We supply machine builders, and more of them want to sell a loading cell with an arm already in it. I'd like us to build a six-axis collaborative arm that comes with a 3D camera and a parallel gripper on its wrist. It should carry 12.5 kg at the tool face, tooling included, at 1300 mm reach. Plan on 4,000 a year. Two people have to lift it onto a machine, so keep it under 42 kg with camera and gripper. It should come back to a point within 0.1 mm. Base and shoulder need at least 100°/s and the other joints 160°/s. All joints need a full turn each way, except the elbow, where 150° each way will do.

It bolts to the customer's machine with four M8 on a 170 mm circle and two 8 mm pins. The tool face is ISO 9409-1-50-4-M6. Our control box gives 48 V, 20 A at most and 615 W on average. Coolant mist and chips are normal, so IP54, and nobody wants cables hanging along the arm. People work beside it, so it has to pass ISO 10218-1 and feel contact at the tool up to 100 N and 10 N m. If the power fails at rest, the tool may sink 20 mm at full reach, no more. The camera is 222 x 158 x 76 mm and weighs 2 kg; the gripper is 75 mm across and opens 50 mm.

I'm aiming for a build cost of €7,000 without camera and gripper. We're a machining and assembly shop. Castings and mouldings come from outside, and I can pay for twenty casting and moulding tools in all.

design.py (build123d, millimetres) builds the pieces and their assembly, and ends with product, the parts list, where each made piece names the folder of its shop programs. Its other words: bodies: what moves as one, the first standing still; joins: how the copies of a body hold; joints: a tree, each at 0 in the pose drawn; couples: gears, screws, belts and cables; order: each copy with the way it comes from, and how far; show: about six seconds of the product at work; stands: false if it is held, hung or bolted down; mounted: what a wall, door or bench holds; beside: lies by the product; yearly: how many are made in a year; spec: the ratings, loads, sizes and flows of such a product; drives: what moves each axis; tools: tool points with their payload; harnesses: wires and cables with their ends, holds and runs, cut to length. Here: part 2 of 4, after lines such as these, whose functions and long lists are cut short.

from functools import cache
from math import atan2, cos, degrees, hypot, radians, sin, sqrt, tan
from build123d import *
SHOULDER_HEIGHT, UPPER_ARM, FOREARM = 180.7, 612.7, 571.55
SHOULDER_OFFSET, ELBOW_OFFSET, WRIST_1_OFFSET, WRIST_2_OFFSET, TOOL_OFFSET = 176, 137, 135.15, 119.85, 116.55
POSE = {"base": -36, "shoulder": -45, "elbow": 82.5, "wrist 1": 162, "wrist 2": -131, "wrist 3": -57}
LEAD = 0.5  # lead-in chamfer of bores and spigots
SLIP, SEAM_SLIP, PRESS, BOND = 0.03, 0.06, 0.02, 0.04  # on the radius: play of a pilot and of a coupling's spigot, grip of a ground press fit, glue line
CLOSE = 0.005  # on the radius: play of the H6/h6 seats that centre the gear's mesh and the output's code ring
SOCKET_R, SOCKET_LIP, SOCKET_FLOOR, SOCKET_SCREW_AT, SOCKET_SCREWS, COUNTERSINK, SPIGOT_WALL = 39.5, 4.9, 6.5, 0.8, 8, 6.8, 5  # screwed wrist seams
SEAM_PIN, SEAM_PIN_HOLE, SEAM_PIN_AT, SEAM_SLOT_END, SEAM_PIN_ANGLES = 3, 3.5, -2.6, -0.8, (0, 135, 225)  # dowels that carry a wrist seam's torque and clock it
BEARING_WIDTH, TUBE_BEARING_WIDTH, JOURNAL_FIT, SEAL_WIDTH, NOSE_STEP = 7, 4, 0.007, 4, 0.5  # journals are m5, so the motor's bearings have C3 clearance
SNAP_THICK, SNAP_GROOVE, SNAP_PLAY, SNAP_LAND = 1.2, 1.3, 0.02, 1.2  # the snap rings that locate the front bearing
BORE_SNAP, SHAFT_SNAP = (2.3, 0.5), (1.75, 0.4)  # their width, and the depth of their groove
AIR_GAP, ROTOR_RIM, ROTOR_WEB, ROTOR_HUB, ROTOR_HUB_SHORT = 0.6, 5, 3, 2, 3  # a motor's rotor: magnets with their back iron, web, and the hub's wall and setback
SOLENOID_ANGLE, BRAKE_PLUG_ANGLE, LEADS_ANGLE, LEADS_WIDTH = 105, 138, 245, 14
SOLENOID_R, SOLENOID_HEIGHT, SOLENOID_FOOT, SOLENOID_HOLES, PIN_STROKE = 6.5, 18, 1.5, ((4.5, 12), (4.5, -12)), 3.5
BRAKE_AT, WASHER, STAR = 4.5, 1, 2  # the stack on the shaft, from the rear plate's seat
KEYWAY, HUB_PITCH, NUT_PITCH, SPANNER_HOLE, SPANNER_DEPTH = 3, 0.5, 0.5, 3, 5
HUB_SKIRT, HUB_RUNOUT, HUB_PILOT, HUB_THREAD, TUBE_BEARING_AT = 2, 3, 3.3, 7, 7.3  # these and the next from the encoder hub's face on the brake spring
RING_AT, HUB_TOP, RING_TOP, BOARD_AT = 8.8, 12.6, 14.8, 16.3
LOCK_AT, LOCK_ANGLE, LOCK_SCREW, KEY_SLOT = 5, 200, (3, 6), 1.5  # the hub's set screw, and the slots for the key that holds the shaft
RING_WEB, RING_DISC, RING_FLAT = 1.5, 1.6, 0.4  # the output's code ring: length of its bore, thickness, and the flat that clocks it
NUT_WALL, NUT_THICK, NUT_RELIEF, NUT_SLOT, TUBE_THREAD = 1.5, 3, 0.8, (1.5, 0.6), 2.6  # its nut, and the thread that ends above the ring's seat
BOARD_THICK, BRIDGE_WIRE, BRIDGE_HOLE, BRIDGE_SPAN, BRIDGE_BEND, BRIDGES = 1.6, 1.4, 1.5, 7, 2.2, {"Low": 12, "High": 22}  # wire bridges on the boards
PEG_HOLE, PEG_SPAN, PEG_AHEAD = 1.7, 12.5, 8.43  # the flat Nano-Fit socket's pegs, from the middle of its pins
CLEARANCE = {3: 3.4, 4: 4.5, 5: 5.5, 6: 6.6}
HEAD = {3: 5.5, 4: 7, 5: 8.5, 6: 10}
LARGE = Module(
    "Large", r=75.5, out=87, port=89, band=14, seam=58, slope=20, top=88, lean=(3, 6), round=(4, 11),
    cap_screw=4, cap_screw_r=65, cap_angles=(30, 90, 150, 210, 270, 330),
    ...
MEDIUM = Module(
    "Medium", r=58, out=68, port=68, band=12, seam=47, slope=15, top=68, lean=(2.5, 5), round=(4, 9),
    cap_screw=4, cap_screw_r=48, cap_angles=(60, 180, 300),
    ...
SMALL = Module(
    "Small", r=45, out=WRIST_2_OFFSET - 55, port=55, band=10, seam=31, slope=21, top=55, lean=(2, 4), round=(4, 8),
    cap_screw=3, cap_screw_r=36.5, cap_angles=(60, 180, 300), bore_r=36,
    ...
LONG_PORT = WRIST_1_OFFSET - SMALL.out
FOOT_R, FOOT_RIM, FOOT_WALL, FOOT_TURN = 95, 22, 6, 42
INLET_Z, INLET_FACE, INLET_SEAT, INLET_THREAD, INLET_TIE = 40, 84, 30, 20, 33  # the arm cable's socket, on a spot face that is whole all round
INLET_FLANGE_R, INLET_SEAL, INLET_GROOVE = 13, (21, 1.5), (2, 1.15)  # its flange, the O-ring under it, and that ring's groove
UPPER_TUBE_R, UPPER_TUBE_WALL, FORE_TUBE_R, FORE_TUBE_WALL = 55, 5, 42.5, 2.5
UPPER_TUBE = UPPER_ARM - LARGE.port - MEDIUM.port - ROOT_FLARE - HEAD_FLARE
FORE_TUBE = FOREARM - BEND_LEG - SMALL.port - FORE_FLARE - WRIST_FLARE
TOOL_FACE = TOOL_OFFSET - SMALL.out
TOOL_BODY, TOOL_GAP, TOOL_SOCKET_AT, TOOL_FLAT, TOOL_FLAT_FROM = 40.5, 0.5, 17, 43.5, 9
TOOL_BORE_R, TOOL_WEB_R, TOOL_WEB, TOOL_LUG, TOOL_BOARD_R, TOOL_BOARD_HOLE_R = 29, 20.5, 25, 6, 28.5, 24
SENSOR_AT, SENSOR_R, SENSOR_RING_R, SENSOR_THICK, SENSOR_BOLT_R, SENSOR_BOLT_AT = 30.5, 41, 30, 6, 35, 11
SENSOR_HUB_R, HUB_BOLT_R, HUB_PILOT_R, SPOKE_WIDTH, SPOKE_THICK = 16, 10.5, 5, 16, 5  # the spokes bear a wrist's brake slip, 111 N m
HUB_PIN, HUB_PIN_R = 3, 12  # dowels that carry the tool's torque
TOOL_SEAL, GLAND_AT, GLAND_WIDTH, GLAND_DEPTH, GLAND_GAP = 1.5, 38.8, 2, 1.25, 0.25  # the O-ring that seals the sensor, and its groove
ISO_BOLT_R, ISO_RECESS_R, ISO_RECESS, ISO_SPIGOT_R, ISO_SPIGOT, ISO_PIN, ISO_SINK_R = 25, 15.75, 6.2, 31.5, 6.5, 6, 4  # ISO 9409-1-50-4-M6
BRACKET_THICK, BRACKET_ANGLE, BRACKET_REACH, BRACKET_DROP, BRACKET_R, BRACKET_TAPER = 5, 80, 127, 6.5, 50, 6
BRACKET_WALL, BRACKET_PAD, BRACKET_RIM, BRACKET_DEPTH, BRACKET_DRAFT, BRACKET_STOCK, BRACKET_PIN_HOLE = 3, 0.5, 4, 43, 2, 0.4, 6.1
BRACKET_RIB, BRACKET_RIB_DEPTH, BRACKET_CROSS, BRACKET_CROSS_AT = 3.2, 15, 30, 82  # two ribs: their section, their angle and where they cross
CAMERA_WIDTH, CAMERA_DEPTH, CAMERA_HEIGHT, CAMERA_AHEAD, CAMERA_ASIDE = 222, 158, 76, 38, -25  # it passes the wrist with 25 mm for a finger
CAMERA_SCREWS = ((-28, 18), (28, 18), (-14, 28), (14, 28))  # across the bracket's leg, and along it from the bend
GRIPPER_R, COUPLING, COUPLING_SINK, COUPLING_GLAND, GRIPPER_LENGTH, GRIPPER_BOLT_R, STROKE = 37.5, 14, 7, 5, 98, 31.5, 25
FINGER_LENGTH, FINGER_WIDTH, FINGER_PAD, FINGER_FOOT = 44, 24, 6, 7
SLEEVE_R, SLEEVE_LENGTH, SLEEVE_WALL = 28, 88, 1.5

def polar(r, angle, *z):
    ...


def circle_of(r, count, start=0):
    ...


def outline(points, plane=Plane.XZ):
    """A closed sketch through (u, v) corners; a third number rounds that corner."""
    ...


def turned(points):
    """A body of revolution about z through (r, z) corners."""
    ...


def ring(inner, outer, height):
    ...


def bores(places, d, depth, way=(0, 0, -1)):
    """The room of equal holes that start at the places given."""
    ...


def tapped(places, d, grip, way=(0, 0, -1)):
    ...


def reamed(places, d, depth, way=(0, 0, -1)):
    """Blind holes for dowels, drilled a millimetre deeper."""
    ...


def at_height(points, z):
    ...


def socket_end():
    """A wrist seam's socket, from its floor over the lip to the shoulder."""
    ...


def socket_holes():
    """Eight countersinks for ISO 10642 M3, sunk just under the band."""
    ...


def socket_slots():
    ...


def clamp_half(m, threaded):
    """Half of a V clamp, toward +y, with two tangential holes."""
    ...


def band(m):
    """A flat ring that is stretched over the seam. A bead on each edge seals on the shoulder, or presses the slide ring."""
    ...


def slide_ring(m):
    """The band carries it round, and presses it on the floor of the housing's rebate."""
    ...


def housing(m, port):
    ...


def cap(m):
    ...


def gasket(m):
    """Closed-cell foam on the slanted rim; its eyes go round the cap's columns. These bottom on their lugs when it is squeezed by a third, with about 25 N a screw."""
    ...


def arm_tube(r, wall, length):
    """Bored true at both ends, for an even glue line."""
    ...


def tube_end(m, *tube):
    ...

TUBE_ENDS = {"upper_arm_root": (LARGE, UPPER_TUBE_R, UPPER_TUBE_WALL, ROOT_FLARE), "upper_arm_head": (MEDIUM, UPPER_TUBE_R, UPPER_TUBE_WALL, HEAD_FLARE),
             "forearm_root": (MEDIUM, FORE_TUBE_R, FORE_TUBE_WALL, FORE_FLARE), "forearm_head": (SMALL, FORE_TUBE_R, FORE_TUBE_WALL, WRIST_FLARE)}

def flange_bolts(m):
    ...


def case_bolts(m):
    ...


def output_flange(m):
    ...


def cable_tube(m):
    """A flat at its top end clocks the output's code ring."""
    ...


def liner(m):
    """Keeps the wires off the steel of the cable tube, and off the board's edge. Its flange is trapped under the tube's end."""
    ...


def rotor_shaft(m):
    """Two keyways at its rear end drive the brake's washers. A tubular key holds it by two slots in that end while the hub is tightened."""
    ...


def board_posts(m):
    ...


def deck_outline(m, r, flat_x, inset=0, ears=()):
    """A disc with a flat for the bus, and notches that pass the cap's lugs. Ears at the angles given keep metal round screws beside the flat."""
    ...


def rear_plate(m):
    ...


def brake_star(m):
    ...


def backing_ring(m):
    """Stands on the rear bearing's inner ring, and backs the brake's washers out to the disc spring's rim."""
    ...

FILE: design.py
def friction_washer(m):
    """One lies on each side of the brake star, greased; two tabs key it to the shaft."""
    with BuildPart() as part:
        with BuildSketch():
            Circle(m.disc[0] / 2 + 0.5)
            Circle(m.brake_r + 0.1, mode=Mode.SUBTRACT)
            with PolarLocations(m.keyway_r + 0.15 + 2, 2):
                Rectangle(4, KEYWAY - 0.2)
        extrude(amount=WASHER)
    return part.part


def hub_side(m):
    seat, collar = m.motor_code[0] - BOND, m.motor_code[0] + 1.7
    return [(collar, 0), (collar, RING_AT), (seat, RING_AT), (seat, HUB_TOP - 0.3), (seat - 0.3, HUB_TOP)]


def hub_bore(m):
    seat = m.tube_bearing_r + CLOSE
    return [(seat + 0.3, HUB_TOP), (seat, HUB_TOP - 0.3), (seat, HUB_THREAD)]


def spanner_holes(m):
    return at_height(circle_of((m.tube_bearing_r + m.motor_code[0]) / 2, 2), HUB_TOP)


def hub_skirt(m):
    """From the face on the spring: the bore that centres the hub on the brake's land, the shoulder, and the room for the run-out of the shaft's thread."""
    land, relief = m.brake_r + SLIP / 2, m.nut_r + 0.1
    return [(land + 0.15, 0), (land, 0.15), (land, HUB_SKIRT), (relief, HUB_SKIRT), (relief, HUB_PILOT)]


def lock_place(r):
    """On the set screw's axis, with z outward."""
    return Rot(0, 0, LOCK_ANGLE) * Pos(r, 0, LOCK_AT) * Rot(0, 90, 0)


def encoder_hub(m):
    """A lock nut. It is tightened on the shaft's shoulder to three times the brake's slip torque, which sets both the spring's height and the code ring's air gap,
    and is then locked by its set screw. The cable tube's bearing floats in its bore."""
    collar = hub_side(m)[0][0]
    with BuildPart() as part:
        revolve(outline([(m.nut_r, HUB_PILOT), *hub_skirt(m)[::-1], *hub_side(m), *hub_bore(m), (m.nut_r, HUB_THREAD)]), Axis.Z)
        add(bores(spanner_holes(m), SPANNER_HOLE, SPANNER_DEPTH), mode=Mode.SUBTRACT)
        add(bores([polar(collar, LOCK_ANGLE, LOCK_AT)], LOCK_SCREW[0], collar, polar(-1, LOCK_ANGLE, 0)), mode=Mode.SUBTRACT)
    return part.part


def nut_relief(m):
    return [(m.tip_r + 0.1, 0), (m.tip_r + 0.1, NUT_RELIEF)]


def ring_nut(m):
    """Clamps code ring and bearing on the cable tube; it is relieved over the thread's run-out. With it off, the brake and the output flange can be drawn."""
    with BuildPart() as part:
        revolve(outline([*nut_relief(m), (m.tip_r, NUT_RELIEF), (m.tip_r, NUT_THICK), (m.tip_r + NUT_WALL, NUT_THICK), (m.tip_r + NUT_WALL, 0)]), Axis.Z)
        with Locations((0, 0, NUT_THICK)):
            Box(4 * m.tip_r, NUT_SLOT[0], 2 * NUT_SLOT[1], mode=Mode.SUBTRACT)
    return part.part


def wire_bridge(height):
    """Soldered into a board, on whose top face its origin lies. The bus is tied to it, so that no twist or pull reaches the plug."""
    half = BRIDGE_SPAN / 2
    with BuildPart() as part:
        with BuildLine(Plane.XZ):
            FilletPolyline((-half, -BOARD_THICK), (-half, height), (half, height), (half, -BOARD_THICK), radius=BRIDGE_BEND)
        with BuildSketch(Plane((-half, 0, -BOARD_THICK))):
            Circle(BRIDGE_WIRE / 2)
        sweep()
    return part.part


def make_low_wire_bridge():
    return wire_bridge(BRIDGES["Low"])


def make_high_wire_bridge():
    return wire_bridge(BRIDGES["High"])


def bus_gap(m):
    """Where the bus passes between the board's flat and the wall."""
    return ((m.flat_x + m.r - m.wall) / 2, 4)


def bridge_between(plug, goal):
    (x0, y0), (x1, y1) = plug, goal
    return Pos((x0 + x1) / 2, (y0 + y1) / 2, BOARD_THICK) * Rot(0, 0, degrees(atan2(y1 - y0, x1 - x0)))


def bridge_places(m):
    """One bridge under the bow from each upright bus plug."""
    places = {"J2": bridge_between(polar(*m.tube_plug), (0, 0))}
    return places if m is MEDIUM else {"J1": bridge_between(polar(*m.port_plug), bus_gap(m)), **places}


def bridge_holes(places):
    return [tuple((place * Pos(side * BRIDGE_SPAN / 2, 0)).position) for place in places for side in (-1, 1)]


def board_outline(m):
    with BuildSketch() as sketch:
        add(deck_outline(m, m.board_r, m.flat_x))
        with Locations(Rot(0, 0, SOLENOID_ANGLE) * Pos(m.pin_r + 15, 0)):
            SlotCenterToCenter(30, 2 * SOLENOID_R + 2, mode=Mode.SUBTRACT)
        with Locations(Rot(0, 0, LEADS_ANGLE) * Pos(m.flat_x + 10, 0)):
            RectangleRounded(20, LEADS_WIDTH + 2, 2, mode=Mode.SUBTRACT)
        Circle(m.tube_bore_r + 0.75, mode=Mode.SUBTRACT)
    return sketch.sketch


def drive_board(m):
    with BuildPart() as part:
        extrude(board_outline(m), BOARD_THICK)
        add(bores([(x, y, BOARD_THICK) for x, y, _ in board_posts(m)], 3.2, BOARD_THICK), mode=Mode.SUBTRACT)
        add(bores(bridge_holes(bridge_places(m).values()), BRIDGE_HOLE, BOARD_THICK), mode=Mode.SUBTRACT)
        if m is MEDIUM:
            with Locations(Pos(polar(*m.port_plug)) * Pos(0, PEG_AHEAD)), GridLocations(PEG_SPAN, 0, 2, 1):
                Hole(PEG_HOLE / 2)
    return part.part


# ---------------------------------------------------------------- Bought parts inside a module
def roller_row(m, play):
    """Where the two rings of the crossed roller bearing meet."""
    r, z = m.spline_r - 3 + play, (m.gear_z + m.spline_thick + m.bulkhead_z) / 2
    return [(r, z - 3), (r + 3, z), (r, z + 3)]


def gear_case(m):
    """The bearing's outer ring, with the hat-shaped flexspline."""
    low, top, split_r, cup = m.gear_z + m.spline_thick, m.bulkhead_z, m.spline_r - 3 + SLIP, m.mesh_r - 0.05
    with BuildPart() as part:
        revolve(outline([(m.gear_r - CLOSE, top - 1), (m.gear_r - CLOSE, low), (split_r, low), *roller_row(m, SLIP), (split_r, top - 1), (cup, top - 1), (cup, m.gear_z + 2),
                         (cup - 0.6, m.gear_z + 2), (cup - 0.6, top), (m.gear_r - 1, top)]), Axis.Z)
        add(bores(at_height(case_bolts(m), top), CLEARANCE[m.bolt], top - low), mode=Mode.SUBTRACT)
    return part.part


def gear_thread(m):
    return m.flange_bolt - m.flange_thick + 2


def gear_output(m):
    """The circular spline, with the bearing's inner ring."""
    step, top = m.gear_z + m.spline_thick - 0.3, m.bulkhead_z - 2
    with BuildPart() as part:
        revolve(outline([(m.mesh_r, m.gear_z + LEAD), (m.mesh_r + LEAD, m.gear_z), (m.spline_r, m.gear_z), (m.spline_r, step), (m.spline_r - 3, step), *roller_row(m, 0), (m.spline_r - 3, top),
                         (m.mesh_r + 2, top), (m.mesh_r + 2, step), (m.mesh_r, step)]), Axis.Z)
        add(bores(at_height(flange_bolts(m), m.gear_z), m.bolt, gear_thread(m), (0, 0, 1)), mode=Mode.SUBTRACT)
    return part.part


def wave_generator(m):
    rim, low, top, bore = m.mesh_r - 0.7, m.gear_z + 2.5, m.hub_z + 12, m.nose_r - PRESS
    return turned([(bore, m.hub_z + 1), (m.nose_r + 8, m.hub_z + 1), (m.nose_r + 8, low), (rim, low), (rim, low + m.spline_thick - 1), (m.nose_r + 9, m.hub_z + 6),
                   (m.nose_r + 5, m.hub_z + 6), (m.nose_r + 5, top), (bore + 0.2, top), (bore, top - 0.2)])


def stator(m):
    end, inner, outer = m.winding, m.air_r + 1.5, m.stator_r - 3.3
    return turned([(m.air_r, 0), (inner, 0), (inner, -end, 2), (outer, -end, 2), (outer, 0), (m.stator_r - LEAD, 0), (m.stator_r - BOND, LEAD), (m.stator_r - BOND, m.stack),
                   (outer, m.stack), (outer, m.stack + end, 2), (inner, m.stack + end, 2), (inner, m.stack), (m.air_r, m.stack)])


def chamfered_ring(inner, outer, height, edge=0.3):
    return turned([(inner + edge, 0), (outer - edge, 0), (outer, edge), (outer, height - edge), (outer - edge, height), (inner + edge, height), (inner, height - edge), (inner, edge)])


def magnet_ring(m):
    """The wrists' is a plain ring. The larger ones carry magnets and back iron on a web, to keep their inertia low."""
    bore, outer = m.journal_r + 1.8, m.air_r - AIR_GAP
    with BuildPart() as part:
        add(chamfered_ring(bore, outer, m.stack))
        if m is not SMALL:
            hub, rim, recess, hub_top = bore + ROTOR_HUB, outer - ROTOR_RIM, (m.stack - ROTOR_WEB) / 2, m.stack - ROTOR_HUB_SHORT
            revolve(outline([(hub, 0), (rim, 0), (rim, recess, 1), (hub, recess, 1)]), Axis.Z, mode=Mode.SUBTRACT)
            revolve(outline([(0, hub_top), (hub, hub_top), (hub, m.stack - recess, 1), (rim, m.stack - recess, 1), (rim, m.stack), (0, m.stack)]), Axis.Z, mode=Mode.SUBTRACT)
    return part.part


def ball_row(r, w):
    return [(r, w * 5 / 14), (r - w / 10, w / 2), (r, w * 9 / 14)]


def inner_race(bore, outside, w):
    r = bore + 0.32 * (outside - bore)
    return turned([(bore, 0.3), (bore + 0.3, 0), (r, 0), *ball_row(r, w), (r, w), (bore + 0.3, w), (bore, w - 0.3)])


def outer_race(inside, r, w):
    thick = 0.32 * (r - inside)
    bore = inside + thick + 0.03
    return turned([(bore, 0.3), (r - thick, 0.3), (r - thick, 0), (r - 0.3, 0), (r, 0.3), (r, w - 0.3), (r - 0.3, w), (r - thick, w), (r - thick, w - 0.3), (bore, w - 0.3), *ball_row(bore, w)[::-1]])


def lip_seal(shaft, seat):
    w = SEAL_WIDTH
    return turned([(seat - 0.4, 0), (seat, 0.4), (seat, w), (shaft + 0.6, w), (shaft, 1.4), (shaft + 0.5, 0.6), (shaft + 1.2, 0.6), (shaft + 1.5, w - 1), (seat - 1, w - 1), (seat - 1, 0)])


def motor_seal(m):
    return lip_seal(m.seal_r, m.seal_seat_r)


def nose_seal(m):
    return lip_seal(m.nose_r - NOSE_STEP, m.nose_r - NOSE_STEP + 4)


def wave_spring(inner, outer, height):
    """Three waves of 0.4 mm strip, drawn 0.15 into each of the faces that it presses."""
    def edge(r, lift):
        points = [polar(r, a, lift - 0.15 + (height - 0.1) * (1 - cos(radians(3 * a))) / 2) for a in range(0, 360, 15)]
        return Wire([Edge.make_spline(points, periodic=True, parameters=list(range(25)))])

    corners = [edge(inner, 0), edge(outer, 0), edge(outer, 0.4), edge(inner, 0.4)]
    return Solid(Shell([Shell.make_loft([corners[k - 1], corners[k]]).face() for k in range(4)])).fix()


def bearing_spring(m):
    return wave_spring(m.bearing_r - 2.8, m.bearing_r - 0.4, 1.5)


def brake_spring(m):
    """A slip clutch's disc spring, at its fitted height."""
    outer, inner, thick, high = m.disc[0] / 2, m.disc[1] / 2, m.disc[2], m.disc_fitted
    return turned([(outer, 0), (outer, thick), (inner + 0.5, high), (inner, high), (inner, high - thick), (outer - 0.5, 0)])


def motor_code_ring(m):
    return chamfered_ring(*m.motor_code[:2], RING_TOP - RING_AT)


def output_code_ring(m):
    """Its steel carrier stands on the bearing's inner ring, on the tube's plain journal and its flat, and is dished for the nut."""
    (inner, outer, _, _), top, boss = m.output_code, RING_TOP - TUBE_BEARING_AT - TUBE_BEARING_WIDTH, m.tip_r + 1.8
    with BuildPart() as part:
        revolve(outline([(0, 0), (boss, 0), (boss + 0.6, 0.6), (boss + 0.6, top - RING_DISC), (outer, top - RING_DISC), (outer, top), (inner, top), (inner, RING_WEB), (0, RING_WEB)]), Axis.Z)
        with BuildSketch():
            Circle(m.tip_r)
            split(bisect_by=Plane.ZX.offset(m.tip_r - RING_FLAT + SLIP), keep=Keep.BOTTOM)
        extrude(amount=RING_WEB, mode=Mode.SUBTRACT)
    return part.part


def snap_ring(inner, width, gap):
    """Of flat wire, as it sits in its groove; the gap lets it pass the seat."""
    with BuildPart() as part:
        revolve(outline([(inner, 0), (inner + width, 0), (inner + width, SNAP_THICK), (inner, SNAP_THICK)], Plane.YZ), Axis.Z, 360 - gap)
    return part.part


def bore_ring(m):
    width, depth = BORE_SNAP
    return snap_ring(m.bearing_r + depth - width, width, 20)


def shaft_ring(m):
    width, depth = SHAFT_SNAP
    return snap_ring(m.journal_r - depth, width, 10)


def make_lock_screw():
    """Its brass tip bears on the shaft's thread without bruising it."""
    d, length = LOCK_SCREW
    with BuildPart() as part:
        revolve(outline([(0, 0), (1, 0), (1, 0.7), (d / 2, 1.2), (d / 2, length), (0, length)]), Axis.Z)
        with BuildSketch(Plane.XY.offset(length)):
            RegularPolygon(0.75, 6, major_radius=False)
        extrude(amount=-2, mode=Mode.SUBTRACT)
    return part.part


def make_solenoid():
    with BuildPart() as part:
        with BuildSketch():
            Circle(SOLENOID_R)
            add(outline([(1, -15.5, 3), (8, -15.5, 3), (8, 15.5, 3), (1, 15.5, 3)], Plane.XY))
            with Locations(*SOLENOID_HOLES):
                Circle(CLEARANCE[3] / 2, mode=Mode.SUBTRACT)
        extrude(amount=SOLENOID_FOOT)
        Cylinder(SOLENOID_R, SOLENOID_HEIGHT, align=(Align.CENTER, Align.CENTER, Align.MIN))
        revolve(outline([(0, 0), (2.03, 0), (2.03, 4), (3.03, 4), (3.03, 12 + PIN_STROKE), (0, 12 + PIN_STROKE)]), Axis.Z, mode=Mode.SUBTRACT)
    return part.part


def make_brake_pin():
    """The solenoid's plunger, drawn pulled in, as with power on."""
    return turned([(0, -2.5), (1.6, -2.5), (2, -2.1), (2, 4 + PIN_STROKE), (3, 4 + PIN_STROKE), (3, 12 + PIN_STROKE), (0, 12 + PIN_STROKE)])


def make_socket_seal():
    with BuildPart() as part:
        Torus(sum(INLET_SEAL) / 2, INLET_SEAL[1] / 2)
    return part.part


def make_arm_socket():
    """M23 panel socket with an M20 x 1.5 neck, an O-ring's groove in its flange, and a tongue behind it that the wires are tied to. Its earth pin is bonded to the shell, and so to the foot."""
    width, depth = INLET_GROOVE
    with BuildPart() as part:
        revolve(outline([(0, -12), (INLET_THREAD / 2, -12), (INLET_THREAD / 2, 0), (INLET_FLANGE_R, 0), (INLET_FLANGE_R, 4), (11.5, 4), (11.5, 20), (9.5, 20), (9.5, 8), (0, 8)]), Axis.Z)
        add(ring((sum(INLET_SEAL) - width) / 2, (sum(INLET_SEAL) + width) / 2, depth), mode=Mode.SUBTRACT)
        extrude(outline([(4, -2.5), (6, -2.5), (6, 2.5), (4, 2.5)], Plane.XY), INLET_TIE + 4, dir=(0, 0, -1))
        pins = at_height(circle_of(5.5, 8), 8)
        add(bores(pins[:3], 2, 9, (0, 0, 1)) + bores(pins[3:], 1, 9, (0, 0, 1)))
    return part.part


def cap_screw(d, length):
    """ISO 4762."""
    with BuildPart() as part:
        head = HEAD[d] / 2
        revolve(outline([(0, -length), (0.38 * d, -length), (d / 2, 0.12 * d - length), (d / 2, 0), (head, 0), (head, 0.9 * d), (0.9 * head, d), (0, d)]), Axis.Z)
        with BuildSketch(Plane.XY.offset(d)):
            RegularPolygon({3: 2.5, 4: 3, 5: 4, 6: 5}[d] / 2, 6, major_radius=False)
        extrude(amount=-0.55 * d, mode=Mode.SUBTRACT)
    return part.part


def make_seam_screw():
    """ISO 10642 M3 x 10."""
    with BuildPart() as part:
        revolve(outline([(0, -10), (1.2, -10), (1.5, -9.7), (1.5, -1.86), (3.36, 0), (0, 0)]), Axis.Z)
        with BuildSketch():
            RegularPolygon(1, 6, major_radius=False)
        extrude(amount=-1.3, mode=Mode.SUBTRACT)
    return part.part


def dowel(d, length):
    """ISO 2338."""
    return turned([(0, 0), (0.4 * d, 0), (d / 2, 0.1 * d), (d / 2, length - 0.1 * d), (0.4 * d, length), (0, length)])


def make_dowel():
    return dowel(ISO_PIN, 16)


def make_seam_dowel():
    return dowel(SEAM_PIN, 2 * SEAM_PIN)


def make_hub_dowel():
    return dowel(HUB_PIN, 2 * SPOKE_THICK)


# ---------------------------------------------------------------- The pieces that come in several sizes
def make_large_housing():
    return housing(LARGE, LARGE.port)


def make_large_cap():
    return cap(LARGE)


def make_large_gasket():
    return gasket(LARGE)


def make_large_band():
    return band(LARGE)


def make_large_slide_ring():
    return slide_ring(LARGE)


def make_large_friction_washer():
    return friction_washer(LARGE)


def make_large_cable_tube():
    return cable_tube(LARGE)


def make_large_rotor_shaft():
    return rotor_shaft(LARGE)


def make_large_rear_plate():
    return rear_plate(LARGE)


def make_large_brake_star():
    return brake_star(LARGE)


def make_large_encoder_hub():
    return encoder_hub(LARGE)


def make_large_backing_ring():
    return backing_ring(LARGE)


def make_large_ring_nut():
    return ring_nut(LARGE)


def make_large_tube_inner_race():
    return inner_race(LARGE.tip_r, LARGE.tube_bearing_r, TUBE_BEARING_WIDTH)


def make_large_tube_outer_race():
    return outer_race(LARGE.tip_r, LARGE.tube_bearing_r, TUBE_BEARING_WIDTH)


def make_large_drive_board():
    return drive_board(LARGE)


def make_large_output_flange():
    return output_flange(LARGE)


def make_large_bored_clamp():
    return clamp_half(LARGE, threaded=False)


def make_large_tapped_clamp():
    return clamp_half(LARGE, threaded=True)


def make_large_gear_case():
    return gear_case(LARGE)


def make_large_gear_output():
    return gear_output(LARGE)


def make_large_wave_generator():
    return wave_generator(LARGE)


def make_large_stator():
    return stator(LARGE)


def make_large_magnet_ring():
    return magnet_ring(LARGE)


def make_large_inner_race():
    return inner_race(LARGE.journal_r, LARGE.bearing_r, BEARING_WIDTH)


def make_large_outer_race():
    return outer_race(LARGE.journal_r, LARGE.bearing_r, BEARING_WIDTH)


def make_large_bore_ring():
    return bore_ring(LARGE)


def make_large_shaft_ring():
    return shaft_ring(LARGE)


def make_large_liner():
    return liner(LARGE)


def make_large_motor_seal():
    return motor_seal(LARGE)


def make_large_nose_seal():
    return nose_seal(LARGE)


def make_large_bearing_spring():
    return bearing_spring(LARGE)


def make_large_brake_spring():
    return brake_spring(LARGE)


def make_large_motor_code_ring():
    return motor_code_ring(LARGE)


def make_large_output_code_ring():
    return output_code_ring(LARGE)


def make_medium_housing():
    return housing(MEDIUM, MEDIUM.port)


def make_medium_cap():
    return cap(MEDIUM)


def make_medium_gasket():
    return gasket(MEDIUM)


def make_medium_band():
    return band(MEDIUM)


def make_medium_slide_ring():
    return slide_ring(MEDIUM)


def make_medium_friction_washer():
    return friction_washer(MEDIUM)


def make_medium_cable_tube():
    return cable_tube(MEDIUM)


def make_medium_rotor_shaft():
    return rotor_shaft(MEDIUM)


def make_medium_rear_plate():
    return rear_plate(MEDIUM)


def make_medium_brake_star():
    return brake_star(MEDIUM)


def make_medium_encoder_hub():
    return encoder_hub(MEDIUM)


def make_medium_backing_ring():
    return backing_ring(MEDIUM)


def make_medium_drive_board():
    return drive_board(MEDIUM)


def make_medium_output_flange():
    return output_flange(MEDIUM)


def make_medium_bored_clamp():
    return clamp_half(MEDIUM, threaded=False)


def make_medium_tapped_clamp():
    return clamp_half(MEDIUM, threaded=True)


def make_medium_gear_case():
    return gear_case(MEDIUM)


def make_medium_gear_output():
    return gear_output(MEDIUM)


def make_medium_wave_generator():
    return wave_generator(MEDIUM)


def make_medium_stator():
    return stator(MEDIUM)


def make_medium_magnet_ring():
    return magnet_ring(MEDIUM)


def make_medium_inner_race():
    return inner_race(MEDIUM.journal_r, MEDIUM.bearing_r, BEARING_WIDTH)


def make_medium_outer_race():
    return outer_race(MEDIUM.journal_r, MEDIUM.bearing_r, BEARING_WIDTH)


def make_medium_bore_ring():
    return bore_ring(MEDIUM)


def make_medium_shaft_ring():
    return shaft_ring(MEDIUM)


def make_medium_liner():
    return liner(MEDIUM)


def make_medium_motor_seal():
    return motor_seal(MEDIUM)


def make_medium_nose_seal():
    return nose_seal(MEDIUM)


def make_medium_bearing_spring():
    return bearing_spring(MEDIUM)


def make_medium_brake_spring():
    return brake_spring(MEDIUM)


def make_small_housing():
    return housing(SMALL, SMALL.port)


def make_small_cap():
    return cap(SMALL)


def make_small_gasket():
    return gasket(SMALL)


def make_small_band():
    return band(SMALL)


def make_small_slide_ring():
    return slide_ring(SMALL)


def make_small_friction_washer():
    return friction_washer(SMALL)


def make_small_cable_tube():
    return cable_tube(SMALL)


def make_small_rotor_shaft():
    return rotor_shaft(SMALL)


def make_small_rear_plate():
    return rear_plate(SMALL)


def make_small_brake_star():
    return brake_star(SMALL)


def make_small_encoder_hub():
    return encoder_hub(SMALL)


def make_small_backing_ring():
    return backing_ring(SMALL)


def make_small_ring_nut():
    return ring_nut(SMALL)


def make_small_tube_inner_race():
    return inner_race(SMALL.tip_r, SMALL.tube_bearing_r, TUBE_BEARING_WIDTH)


def make_small_tube_outer_race():
    return outer_race(SMALL.tip_r, SMALL.tube_bearing_r, TUBE_BEARING_WIDTH)


def make_small_drive_board():
    return drive_board(SMALL)


def make_small_output_flange():
    return output_flange(SMALL)


def make_small_gear_case():
    return gear_case(SMALL)


def make_small_gear_output():
    return gear_output(SMALL)


def make_small_wave_generator():
    return wave_generator(SMALL)


def make_small_stator():
    return stator(SMALL)


def make_small_magnet_ring():
    return magnet_ring(SMALL)


def make_small_inner_race():
    return inner_race(SMALL.journal_r, SMALL.bearing_r, BEARING_WIDTH)


def make_small_outer_race():
    return outer_race(SMALL.journal_r, SMALL.bearing_r, BEARING_WIDTH)


def make_small_bore_ring():
    return bore_ring(SMALL)


def make_small_shaft_ring():
    return shaft_ring(SMALL)


def make_small_liner():
    return liner(SMALL)


def make_small_motor_seal():
    return motor_seal(SMALL)


def make_small_nose_seal():
    return nose_seal(SMALL)


def make_small_bearing_spring():
    return bearing_spring(SMALL)


def make_small_brake_spring():
    return brake_spring(SMALL)


def make_small_motor_code_ring():
    return motor_code_ring(SMALL)


def make_small_output_code_ring():
    return output_code_ring(SMALL)


def make_long_small_housing():
    return housing(SMALL, LONG_PORT)


def make_upper_arm_tube():
    return arm_tube(UPPER_TUBE_R, UPPER_TUBE_WALL, UPPER_TUBE)


def make_upper_arm_root():
    return tube_end(*TUBE_ENDS["upper_arm_root"])


def make_upper_arm_head():
    return tube_end(*TUBE_ENDS["upper_arm_head"])


def make_forearm_tube():
    return arm_tube(FORE_TUBE_R, FORE_TUBE_WALL, FORE_TUBE)


def make_forearm_root():
    return tube_end(*TUBE_ENDS["forearm_root"])


def make_forearm_head():
    return tube_end(*TUBE_ENDS["forearm_head"])


def make_projector_window():
    return camera_window()


def make_lens_window():
    return camera_window()


# ---------------------------------------------------------------- Tool flange. z runs from the last seam toward the tool.
def iso_bolts():
    return circle_of(ISO_BOLT_R, 4, 45)


def sensor_bolts():
    return circle_of(SENSOR_BOLT_R, 6)


def hub_pins(z):
    return at_height(circle_of(HUB_PIN_R, 3, 30), z)


def tool_board_holes():
    return circle_of(TOOL_BOARD_HOLE_R, 3, 30)

def tool_housing_section():
    r = SMALL.r
    return [(TOOL_BORE_R, SOCKET_FLOOR), *socket_end(), (r, SMALL.shoulder), (r, TOOL_BODY), (SENSOR_R + LEAD, TOOL_BODY), (SENSOR_R, TOOL_BODY - LEAD),
            (SENSOR_R, SENSOR_AT), (SENSOR_RING_R, SENSOR_AT), (SENSOR_RING_R, SENSOR_AT - 1), (TOOL_WEB_R, SENSOR_AT - 1), (TOOL_WEB_R, TOOL_WEB), (TOOL_BORE_R, TOOL_WEB)]


def tool_flat():
    """The flat that the tool socket stands on runs out through the plate's rim."""
    return Solid.make_box(40, 5, TOOL_FACE, Plane((-20, -TOOL_FLAT - 5, TOOL_FLAT_FROM)))


def web_window(inset=0):
    """The web is cut away but for three lugs, so that the board lies on metal only round its screws."""
    with BuildSketch() as sketch:
        Circle(TOOL_BORE_R - inset)
        with PolarLocations(TOOL_BOARD_HOLE_R + 5, 3, 30):
            SlotCenterToCenter(10, TOOL_LUG + 2 * inset, mode=Mode.SUBTRACT)
        fillet(sketch.vertices().group_by(SortBy.DISTANCE)[-1], max(0.2, 3.2 - inset))
    return sketch.sketch


def make_tool_housing():
    with BuildPart() as part:
        revolve(outline(tool_housing_section()), Axis.Z)
        add(socket_holes() + socket_slots(), mode=Mode.SUBTRACT)
        add(bores(at_height(sensor_bolts(), SOCKET_FLOOR), 8, SENSOR_BOLT_AT - SOCKET_FLOOR, (0, 0, 1)), mode=Mode.SUBTRACT)
        add(bores(at_height(sensor_bolts(), SENSOR_AT), CLEARANCE[4], 20), mode=Mode.SUBTRACT)
        add(bores(at_height(tool_board_holes(), SENSOR_AT), 3, 6), mode=Mode.SUBTRACT)
        extrude(Pos(0, 0, TOOL_WEB) * web_window(), SENSOR_AT - TOOL_WEB, mode=Mode.SUBTRACT)
        add(tool_flat(), mode=Mode.SUBTRACT)
        add(bores([(0, TOOL_FLAT, TOOL_SOCKET_AT)], 12, 3, (0, 1, 0)), mode=Mode.SUBTRACT)  # for the camera's socket
        add(bores([(0, -SMALL.r, TOOL_SOCKET_AT)], 8, 2 * SMALL.r, (0, 1, 0)), mode=Mode.SUBTRACT)
    return part.part


def sensor_windows(inset=0):
    """The three openings between the spokes."""
    with BuildSketch() as sketch:
        Circle(SENSOR_RING_R - 0.5 - inset)
        Circle(SENSOR_HUB_R + inset, mode=Mode.SUBTRACT)
        with PolarLocations(SENSOR_RING_R - 7, 3):
            Rectangle(20, SPOKE_WIDTH + 2 * inset, mode=Mode.SUBTRACT)
        fillet(sketch.vertices(), max(0.5, 3.5 - inset))
    return sketch.sketch


def sensor_section():
    r = SENSOR_R - SLIP
    return [(HUB_PILOT_R, 0), (r - LEAD, 0), (r, LEAD), (r, SENSOR_THICK), (SENSOR_RING_R, SENSOR_THICK), (SENSOR_RING_R, SPOKE_THICK), (HUB_PILOT_R, SPOKE_THICK)]


def make_force_sensor():
    """A ring, three spokes that carry the strain gauges, and a hub."""
    with BuildPart() as part:
        revolve(outline(sensor_section()), Axis.Z)
        extrude(sensor_windows(), SPOKE_THICK, mode=Mode.SUBTRACT)
        add(bores(at_height(sensor_bolts(), SENSOR_THICK), 4, SENSOR_THICK), mode=Mode.SUBTRACT)
        add(bores(at_height(circle_of(HUB_BOLT_R, 6), SPOKE_THICK), CLEARANCE[4], SPOKE_THICK), mode=Mode.SUBTRACT)
        add(bores(hub_pins(SPOKE_THICK), HUB_PIN + 0.02, SPOKE_THICK), mode=Mode.SUBTRACT)
    return part.part


def tool_plate_section():
    hub, back, rim, nose = SENSOR_AT + SPOKE_THICK, TOOL_BODY + TOOL_GAP, TOOL_FACE - ISO_SPIGOT, HUB_PILOT_R - SLIP
    land, root, low, high = SENSOR_R - GLAND_GAP, SENSOR_R - GLAND_DEPTH, GLAND_AT - GLAND_WIDTH / 2, GLAND_AT + GLAND_WIDTH / 2
    return [(0, hub - 3), (nose - LEAD, hub - 3), (nose, hub - 3 + LEAD), (nose, hub), (SENSOR_HUB_R - 1, hub), (SENSOR_HUB_R - 1, back - 4),
            (land, back - 4), (land, low), (root, low), (root, high), (land, high), (land, back), (SMALL.r, back),
            (SMALL.r, rim - 2.5), (SMALL.r - 2.5, rim), (ISO_SPIGOT_R, rim), (ISO_SPIGOT_R, TOOL_FACE - LEAD), (ISO_SPIGOT_R - LEAD, TOOL_FACE),
            (ISO_RECESS_R + LEAD, TOOL_FACE), (ISO_RECESS_R, TOOL_FACE - LEAD), (ISO_RECESS_R, TOOL_FACE - ISO_RECESS), (0, TOOL_FACE - ISO_RECESS)]


def make_tool_plate():
    """All its holes are blind, so that none passes the seal."""
    with BuildPart() as part:
        revolve(outline(tool_plate_section()), Axis.Z)
        add(tool_flat(), mode=Mode.SUBTRACT)
        add(tapped(at_height(iso_bolts(), TOOL_FACE), 6, 8), mode=Mode.SUBTRACT)
        with Locations(at_height(iso_bolts(), TOOL_FACE)):
            Cone(2, ISO_SINK_R, ISO_SINK_R - 2, align=(Align.CENTER, Align.CENTER, Align.MAX), mode=Mode.SUBTRACT)
        add(reamed([(0, -ISO_BOLT_R, TOOL_FACE)], ISO_PIN, ISO_RECESS), mode=Mode.SUBTRACT)
        add(tapped(at_height(circle_of(HUB_BOLT_R, 6), SENSOR_AT + SPOKE_THICK), 4, 5, (0, 0, 1)), mode=Mode.SUBTRACT)
        add(reamed(hub_pins(SENSOR_AT + SPOKE_THICK), HUB_PIN, SPOKE_THICK + 0.2, (0, 0, 1)), mode=Mode.SUBTRACT)
    return part.part


def make_tool_seal():
    """A greased O-ring in the plate's groove. It is squeezed radially against the housing's bore, and so puts no preload on the spokes."""
    with BuildPart() as part:
        Torus(SENSOR_R - GLAND_DEPTH / 2, TOOL_SEAL / 2)
    return part.part


GAUGE_LEAD = (-3, 16.8)  # where the gauges' lead passes the tool board
GAUGE_PLUG, OUTLET_PLUG, CAMERA_PLUG = (5.5, 270), (19, 30), (21, 300)  # radius and angle of three sockets on that board
TOOL_BRIDGE = Pos(0, 5.1, BOARD_THICK)


def make_tool_board():
    with BuildPart() as part:
        with BuildSketch():
            Circle(TOOL_BOARD_R)
            with Locations([(x, -y) for x, y in tool_board_holes()]):
                Circle(1.6, mode=Mode.SUBTRACT)
            with Locations((GAUGE_LEAD[0], -GAUGE_LEAD[1])):
                SlotOverall(12, 6, mode=Mode.SUBTRACT)
        extrude(amount=BOARD_THICK)
        add(bores(bridge_holes([TOOL_BRIDGE]), BRIDGE_HOLE, BOARD_THICK), mode=Mode.SUBTRACT)
    return part.part


def make_gauge_foil():
    """Six full bridges on one foil, bonded to the backs of the spokes. All four arms of a bridge lie on one spoke, at one temperature."""
    with BuildPart() as part:
        with BuildSketch():
            Circle(SENSOR_HUB_R + 2.5)
            with PolarLocations(SENSOR_HUB_R + 6, 3):
                Rectangle(12, SPOKE_WIDTH - 1)
            Circle(SENSOR_HUB_R - 1.5, mode=Mode.SUBTRACT)
        extrude(amount=-0.3)
    return part.part


def make_tool_socket():
    """M8, eight pins, IEC 61076-2-104."""
    return turned([(0, -9), (4, -9), (4, 0), (5.5, 0), (5.5, 2.5), (4, 2.5), (4, 9), (2.9, 9), (2.9, 3), (0, 3)])


def make_tool_plug():
    """An angled M8 plug; its lead leaves along +x."""
    with BuildPart() as part:
        revolve(outline([(0, 9), (4, 9), (4, 3), (5, 3), (5, 11), (4.5, 11), (4.5, 20, 2), (0, 20)]), Axis.Z)
        add(bores([(0, 0, 15)], 7, 14, (1, 0, 0)))
    return part.part


def make_camera_socket():
    """M8 hybrid for power and single-pair Ethernet, IEC 63171-6."""
    return make_tool_socket()


def make_camera_plug():
    return make_tool_plug()


# ---------------------------------------------------------------- Camera, bracket and gripper. z runs out from the tool face.
LEG_PLACE = Pos(0, BRACKET_REACH, -BRACKET_DROP) * Rot(-BRACKET_ANGLE, 0, 0)  # the inside of the end wall that carries the camera


def bracket_draft(z):
    return (BRACKET_THICK - z) * tan(radians(BRACKET_DRAFT))


def bracket_plan(z, wall, leg):
    """The bracket's outline at a height: wall inside its sides, and leg outside the inner face of its end."""
    r = BRACKET_R + bracket_draft(z) - wall
    (x, y), end = polar(r, BRACKET_TAPER), BRACKET_REACH - (z + BRACKET_DROP) / tan(radians(BRACKET_ANGLE)) + leg / sin(radians(BRACKET_ANGLE))
    half = x - (end - y) * tan(radians(BRACKET_TAPER))
    with BuildSketch(Plane.XY.offset(z)) as sketch:
        with BuildLine():
            FilletPolyline((x, y), (half, end), (-half, end), (-x, y), radius=5.5 - wall)
            ThreePointArc((-x, y), (0, -r), (x, y))
        make_face()
    return sketch.sketch


def under_bracket():
    """All that lies beyond the edge of the bracket's walls, where its die parts."""
    back, front, low = -BRACKET_R - 30, BRACKET_REACH + 40, -BRACKET_DEPTH - 25
    edge = [(back, -BRACKET_RIM), (-ISO_SPIGOT_R, -BRACKET_RIM, 20), (BRACKET_REACH, -BRACKET_DEPTH, 20), (front, -BRACKET_DEPTH)]
    with BuildPart() as part:
        extrude(outline([*edge, (front, low), (back, low)], Plane.YZ), -back, both=True)
    return part.part


def bracket_cells(z):
    """The pockets between collar, walls and ribs, at a height."""
    draft = bracket_draft(z)
    with BuildSketch(Plane.XY.offset(z)) as sketch:
        add(Pos(0, 0, -z) * bracket_plan(z, BRACKET_WALL, 0))
        smooth = sketch.vertices()
        Circle(BRACKET_R + 0.3 - draft, mode=Mode.SUBTRACT)
        with Locations([Pos(0, BRACKET_CROSS_AT) * Rot(0, 0, side * BRACKET_CROSS) for side in (-1, 1)]):
            Rectangle(BRACKET_RIB - 2 * draft, 2 * BRACKET_REACH, mode=Mode.SUBTRACT)
        fillet([corner for corner in sketch.vertices() if min(map(corner.distance_to, smooth)) > 0.01], 2 + draft)
    return sketch.sketch.faces().sort_by(Axis((0, 0, 0), (1, 3, 0)))


def tub(top, bottom):
    with BuildPart() as part:
        loft([top, bottom], ruled=True)
        fillet(part.faces().sort_by(Axis.Z)[-1].edges(), 1.2)
    return part.part


def bracket_outside():
    top, r = BRACKET_THICK - BRACKET_PAD, GRIPPER_R + 0.5
    with BuildPart() as part:
        add(tub(*(bracket_plan(z, 0, BRACKET_THICK + BRACKET_STOCK) for z in (top, -BRACKET_DEPTH - 1))))
        revolve(outline([(0, top), (r, top), (r - 0.3, BRACKET_THICK + BRACKET_STOCK), (0, BRACKET_THICK + BRACKET_STOCK)]), Axis.Z)
    return part.part


def bracket_casting():
    """A tub that is open toward the wrist. Its side walls carry the camera's moment to a collar, which stands 2 mm clear round the tool flange, and two crossed ribs keep it from twisting."""
    roof, inner, hole, low = BRACKET_THICK - BRACKET_PAD - BRACKET_WALL, BRACKET_R - BRACKET_WALL, ISO_RECESS_R - BRACKET_STOCK, -BRACKET_RIB_DEPTH
    with BuildPart() as part:
        add(bracket_outside())
        add([tub(*ends) for ends in zip(bracket_cells(roof), bracket_cells(low))], mode=Mode.SUBTRACT)
        loft([bracket_plan(z, BRACKET_WALL, 0) for z in (low, -BRACKET_DEPTH - 1)], ruled=True, mode=Mode.SUBTRACT)
        add(under_bracket(), mode=Mode.SUBTRACT)
        revolve(outline([(0, low), (inner + bracket_draft(low) - 0.1, low), (inner, -BRACKET_STOCK, 1.5), (hole, -BRACKET_STOCK), (hole - 0.4, BRACKET_THICK + 1), (0, BRACKET_THICK + 1)]), Axis.Z, mode=Mode.SUBTRACT)
    return part.part


def make_camera_bracket():
    """Both clamped faces, the bore and the camera's face are milled."""
    with BuildPart() as part:
        add(bracket_casting())
        for face in (Plane.XY, Plane(LEG_PLACE)):
            split(bisect_by=face.offset(BRACKET_THICK), keep=Keep.BOTTOM)
        add(bores([(0, 0, 0)], 2 * ISO_SPIGOT_R + 1, 1), mode=Mode.SUBTRACT)
        add(bores([(0, 0, BRACKET_THICK)], 2 * (ISO_RECESS_R + SLIP), BRACKET_THICK), mode=Mode.SUBTRACT)
        add(bores(at_height(iso_bolts(), BRACKET_THICK), CLEARANCE[6], BRACKET_THICK), mode=Mode.SUBTRACT)
        add(bores([(0, -ISO_BOLT_R, BRACKET_THICK)], BRACKET_PIN_HOLE, BRACKET_THICK), mode=Mode.SUBTRACT)
        with Locations(LEG_PLACE):
            add(bores(at_height(CAMERA_SCREWS, BRACKET_THICK), CLEARANCE[5], BRACKET_THICK + 0.5), mode=Mode.SUBTRACT)
    return part.part


CAMERA_PLACE = LEG_PLACE * Pos(CAMERA_ASIDE, -CAMERA_AHEAD, BRACKET_THICK) * Rot(90, 0, 0)
CAMERA_WINDOWS = [(side * 0.34 * CAMERA_WIDTH, 0.48 * CAMERA_HEIGHT) for side in (-1, 1)]
WINDOW_WIDTH, WINDOW_HEIGHT, WINDOW_SUNK, WINDOW_FLARE = 0.2 * CAMERA_WIDTH, 0.5 * CAMERA_HEIGHT, 8, 4
CAMERA_RIBS, RIB_PITCH, CAMERA_WAIST, CAMERA_NOTCH, BEZEL, SEAM_LINE = 27, 5, 13, 9, 10, 0.8
SIDE_PLATE, SIDE_PLATE_AT, SIDE_SCREWS = (96, 34), 12, 80


def camera_threads():
    return [(x - CAMERA_ASIDE, 0, -CAMERA_AHEAD - along) for x, along in CAMERA_SCREWS]


def sunk_head(d):
    """The room round a socket screw's head that lies just under a bought unit's face, and in it."""
    with BuildPart() as part:
        revolve(outline([(0, 3), (0, -0.3), (0.45 * d, -0.3), (d / 2, -0.6), (d / 2, -2), (d / 2 + 0.4, -2), (d / 2 + 0.4, 3)]), Axis.Z)
        with BuildSketch():
            RegularPolygon(0.23 * d, 6, major_radius=False)
        extrude(amount=-1.8)
    return part.part


def make_camera():
    """Its underside lies on y = 0, and it looks along +z. The case is waisted between two shoulders, with a rimmed field of cooling ribs on top, a bezel in front and a cover on each side."""
    w, d, h = CAMERA_WIDTH / 2, CAMERA_DEPTH / 2, CAMERA_HEIGHT
    both = lambda half: half + [(-x, *rest) for x, *rest in half[::-1]]
    field = CAMERA_RIBS * RIB_PITCH / 2
    section = lambda z, a, b, inset=0: outline(both([(w - a - inset, inset, 19), (w - a - inset, h - b - inset, 15), (field + 12, h - b - inset, 25), (field - 6, h - 4.5 - b - inset, 25)]), Plane.XY.offset(z))
    shield = lambda more: outline(both([(field + more, CAMERA_NOTCH + 6 - d - more, 10 + more), (field + more, d - 17 + more, 48 + more)]), Plane.XY)
    with BuildPart() as part:
        loft([section(*row) for row in ((-d, 6, 12), (-0.5 * d, 1.5, 4), (0, 0, 0), (0.5 * d, 0.5, 0), (d, 3, 3))])
        fillet([edge for face in part.faces().filter_by(Axis.Z) for edge in face.edges()], 5)
        rim = Solid.extrude((Plane.XZ.offset(25 - h) * (shield(3) - shield(1.5))).face(), (0, 30, 0)) - Pos(0, -1.2, 0) * part.part
        add(rim, mode=Mode.SUBTRACT)
        extrude(outline(both([(field + 12, -d - 2), (field - 6, CAMERA_NOTCH - d, 12)]), Plane.XZ), h + 1, both=True, mode=Mode.SUBTRACT)
        for y, run in ((h - 3, 16), (-4, 34)):
            scoop = lambda z, deep: Plane((0, y, z)) * outline(both([(30, deep, 10), (54, 0), (30, -deep, 10)]), Plane.XY)
            loft([scoop(d - run, 1.5), scoop(d + 1, CAMERA_WAIST + 5)], mode=Mode.SUBTRACT)
        extrude(section(d - BEZEL, 0, 0, -3) - section(d - BEZEL, 2.3, 2, SEAM_LINE), SEAM_LINE, dir=(0, 0, 1), mode=Mode.SUBTRACT)
        with BuildSketch(Plane.XZ.offset(16 - h)):
            with GridLocations(RIB_PITCH, 0, CAMERA_RIBS, 1):
                Rectangle(RIB_PITCH / 2, 2 * d)
            add(shield(0), mode=Mode.INTERSECT)
        extrude(amount=-18, mode=Mode.SUBTRACT)
        with BuildSketch(Plane.XY.offset(d)):
            with Locations([(0.95 * x, y) for x, y in CAMERA_WINDOWS]):
                RectangleRounded(WINDOW_WIDTH + 17, WINDOW_HEIGHT + 16, 17)
        extrude(amount=-WINDOW_FLARE, taper=40, mode=Mode.SUBTRACT)
        with BuildSketch(Plane.XY.offset(d)):
            with Locations(CAMERA_WINDOWS):
                RectangleRounded(WINDOW_WIDTH, WINDOW_HEIGHT, 9)
            with Locations((0, 0.46 * h)):
                with GridLocations(0, 8, 1, 4):
                    SlotOverall(0.62 * w, 4)
        extrude(amount=-WINDOW_SUNK, mode=Mode.SUBTRACT)
        for side in (-1, 1):
            flank = Plane((side * (w - 1), h / 2, SIDE_PLATE_AT), x_dir=(0, 0, 1), z_dir=(side, 0, 0))
            with BuildSketch(flank):
                RectangleRounded(*SIDE_PLATE, 8)
                offset(amount=-SEAM_LINE, mode=Mode.SUBTRACT)
            extrude(amount=1.5, both=True, mode=Mode.SUBTRACT)
            add([flank * Pos(end * SIDE_SCREWS / 2, 0) * sunk_head(5.5) for end in (-1, 1)], mode=Mode.SUBTRACT)
        add(bores(camera_threads(), 5, 9, (0, 1, 0)), mode=Mode.SUBTRACT)
    return part.part


def camera_window():
    with BuildPart() as part:
        with BuildSketch():
            RectangleRounded(WINDOW_WIDTH - 0.2, WINDOW_HEIGHT - 0.2, 8.9)
        extrude(amount=3)
    return part.part


def gripper_bolts():
    return [polar(GRIPPER_BOLT_R, a) for a in (20, 160, 200, 340)]


def make_gripper_coupling():
    with BuildPart() as part:
        spigot = BRACKET_THICK + 3
        revolve(outline([(0, -spigot), (ISO_RECESS_R - LEAD, -spigot), (ISO_RECESS_R - SLIP, LEAD - spigot), (ISO_RECESS_R - SLIP, 0), (GRIPPER_R, 0),
                         (GRIPPER_R, COUPLING - 0.4), (GRIPPER_R - 0.4, COUPLING), (15, COUPLING), (15, COUPLING - 3), (0, COUPLING - 3)]), Axis.Z)
        add(bores(at_height(iso_bolts(), COUPLING), CLEARANCE[6], COUPLING), mode=Mode.SUBTRACT)
        add(bores(at_height(iso_bolts(), COUPLING), 11, COUPLING_SINK), mode=Mode.SUBTRACT)
        add(bores(at_height(gripper_bolts(), COUPLING), 5, 10), mode=Mode.SUBTRACT)
        add(bores([(0, -ISO_BOLT_R, 0)], ISO_PIN + 0.04, 6, (0, 0, 1)), mode=Mode.SUBTRACT)
        add(bores([(1 - GRIPPER_R, 0, COUPLING / 2)], 10, COUPLING_GLAND + 1, (-1, 0, 0)))
        add([Plane(polar(GRIPPER_R, a, COUPLING / 2), z_dir=polar(1, a, 0)) * sunk_head(3) for a in (84, 96)], mode=Mode.SUBTRACT)
    return part.part


JAW_LANE, JAW_WIDTH, JAW_DEPTH, JAW_LENGTH, JAW_AT = 7, 9, 12, 30, 20  # two racks side by side; a jaw's middle lies at JAW_AT when the gripper is open
FINGER_SCREWS = ((-10, JAW_LANE), (-2.5, JAW_LANE))
FINGER_NOTCH = (1, FINGER_FOOT + 4)  # y and z of the step that passes the other finger's foot


def jaw_section(play=0):
    """The T that a jaw slides in, in y and z from the gripper's face."""
    neck = JAW_WIDTH / 2 - play
    half = [(neck, 0), (neck, -5 - play), (neck + 1.5, -5 - play), (neck + 1.5, play - JAW_DEPTH)]
    return outline([(JAW_LANE + y, z) for y, z in half] + [(JAW_LANE - y, z) for y, z in half[::-1]], Plane.YZ)


def make_gripper_body():
    r, top = GRIPPER_R, GRIPPER_LENGTH - 0.5
    with BuildPart() as part:
        revolve(outline([(0, -2.8), (15 - SLIP, -2.8), (15 - SLIP, 0), (r, 0), (r, 18, 24), (21, 40, 14), (r, 64, 28), (r, top - 3), (r - 3, top), (0, top)]), Axis.Z)
        for side in (1, -1):
            extrude(outline([(side * 29, 45), (side * 45, 45), (side * 45, top + 1), (side * 24, top + 1), (side * 29, top - 4)], Plane.YZ), r + 1, both=True, mode=Mode.SUBTRACT)
            add([Plane((x, side * 29, 66), z_dir=(0, side, 0)) * sunk_head(3) for x in (-9, 9)], mode=Mode.SUBTRACT)
            add(Plane((side * r, 0, top - 20), z_dir=(side, 0, 0)) * sunk_head(5.5), mode=Mode.SUBTRACT)
            add([Pos(x, side * 20, top) * sunk_head(5.5) for x in (-14, 14)], mode=Mode.SUBTRACT)
            with Locations((0, side * 15, top)):
                Box(2 * r + 2, SEAM_LINE, 2 * SEAM_LINE, mode=Mode.SUBTRACT)
            extrude(Rot(0, 0, 90 - 90 * side) * Pos(0, 0, GRIPPER_LENGTH) * jaw_section(), r + 1, both=True, mode=Mode.SUBTRACT)
        add(bores(at_height(gripper_bolts(), 5), CLEARANCE[5], 5), mode=Mode.SUBTRACT)
        add(bores(at_height(gripper_bolts(), 5), 15, 33, (0, 0, 1)), mode=Mode.SUBTRACT)
    return part.part


def make_gripper_jaw():
    with BuildPart() as part:
        extrude(jaw_section(0.04), JAW_LENGTH / 2, both=True)
        add(bores(at_height(FINGER_SCREWS, 0), 3, 7), mode=Mode.SUBTRACT)
    return part.part


def finger_section():
    """In x and z, from the middle of its jaw."""
    face, heel = STROKE - JAW_AT, JAW_LENGTH / 2
    return [(-heel, 0), (heel, 0), (heel, 16), (face + FINGER_PAD, 24, 5), (face + FINGER_PAD, FINGER_LENGTH - 3), (face + 3, FINGER_LENGTH), (face, FINGER_LENGTH),
            (face, FINGER_FOOT, 3.2), (-heel, FINGER_FOOT)]


def make_finger():
    with BuildPart() as part:
        extrude(outline(finger_section()), FINGER_WIDTH / 2, both=True)
        with Locations((0, *FINGER_NOTCH)):
            Box(JAW_LENGTH, FINGER_WIDTH, 20, align=(Align.CENTER, Align.MAX, Align.MAX), mode=Mode.SUBTRACT)
        add(bores(at_height(FINGER_SCREWS, FINGER_FOOT), CLEARANCE[3], FINGER_FOOT), mode=Mode.SUBTRACT)
    return part.part


def make_sleeve():
    return ring(SLEEVE_R - SLEEVE_WALL, SLEEVE_R, SLEEVE_LENGTH)


# ---------------------------------------------------------------- Where the modules stand
J1 = Pos(0, 0, SHOULDER_HEIGHT) * Rot(0, 0, POSE["base"])
J2_OUT = J1 * Pos(SHOULDER_OFFSET, 0, 0) * Rot(0, 90, 0) * Rot(0, 0, 180)
J2 = J2_OUT * Rot(0, 0, POSE["shoulder"])
J3 = J2 * Pos(UPPER_ARM, 0, 0) * Rot(0, 0, 180)
BEND = J3 * Pos(0, 0, -ELBOW_OFFSET) * Rot(0, 0, 180 + POSE["elbow"])
J4 = BEND * Pos(FOREARM, 0, 0) * Rot(0, 180, 0)
J5 = J4 * Pos(0, 0, -WRIST_1_OFFSET) * Rot(0, 0, POSE["wrist 1"]) * Rot(0, -90, 0)
J6 = J5 * Pos(0, 0, -WRIST_2_OFFSET) * Rot(0, 0, POSE["wrist 2"]) * Rot(0, -90, 0)
FLANGE = J6 * Pos(0, 0, -SMALL.out) * Rot(0, 0, POSE["wrist 3"]) * Rot(180, 0, 0)
TOOL = FLANGE * Pos(0, 0, TOOL_FACE)
GRIPPER = TOOL * Pos(0, 0, BRACKET_THICK + COUPLING)
CAMERA = TOOL * CAMERA_PLACE
FOOT = Rot(0, 0, FOOT_TURN)
FLIP = Rot(180, 0, 0)


def point(place, x=0, y=0, z=0):
    return [round(v, 3) for v in (place * Pos(x, y, z)).position]


def way(place, x=0, y=0, z=1):
    return [round(v, 6) for v in (place * Pos(x, y, z)).position - place.position]


# ---------------------------------------------------------------- Copies, bodies, joins and the order of assembly
PLACES, BODIES, JOINS, JOINTS, COUPLES, DRIVES, ORDER, SCREWS = {}, {"base": []}, [], [], [], [], [], set()


def copy_of(piece, place, body):
    PLACES.setdefault(piece, []).append(place)
    BODIES.setdefault(body, []).append(name := f"{piece}-{len(PLACES[piece])}")
    return name


def put(steps, names, direction=None, travel=40):
    steps.append({"put": names, **({"from": direction, "travel": travel} if direction else {})})
    return names[0]


def screws(steps, d, length, places, body):
    """Parallel cap screws, class 12.9 with a locking patch; each place has its z out of the head."""
    SCREWS.add((d, length))
    return put(steps, [copy_of(f"Screw M{d}x{length}", place, body) for place in places], way(places[0]), length + 18)


def seam_dowels(steps, spigot, seam, body):
    """seam has its z into the piece with the spigot."""
    for a in SEAM_PIN_ANGLES:
        place = seam * Rot(0, 0, a) * Pos(SOCKET_R - SEAM_PIN, 0, -SEAM_PIN_AT) * Rot(0, 90, 0)
        JOINS.append([put(steps, [copy_of("Seam dowel", place, body)], way(place), 15), spigot, "press"])


def with_bridges(steps, board, kind, places, body, travel):
    """Solders wire bridges into a board and puts it in. Gives each bridge's copy, and the place of its bar."""
    soldered, bridges = [{"put": [board]}], {}
    for ref, place in places.items():
        bridge = put(soldered, [copy_of(f"{kind} wire bridge", place, body)], way(place))
        JOINS.append([bridge, board, "solder"])
        bridges[ref] = bridge, place * Pos(0, 0, BRIDGES[kind])
    steps.append({"group": f"{board} with bridges", "steps": soldered})
    put(steps, [f"@{board} with bridges"], way(place), travel)
    return bridges
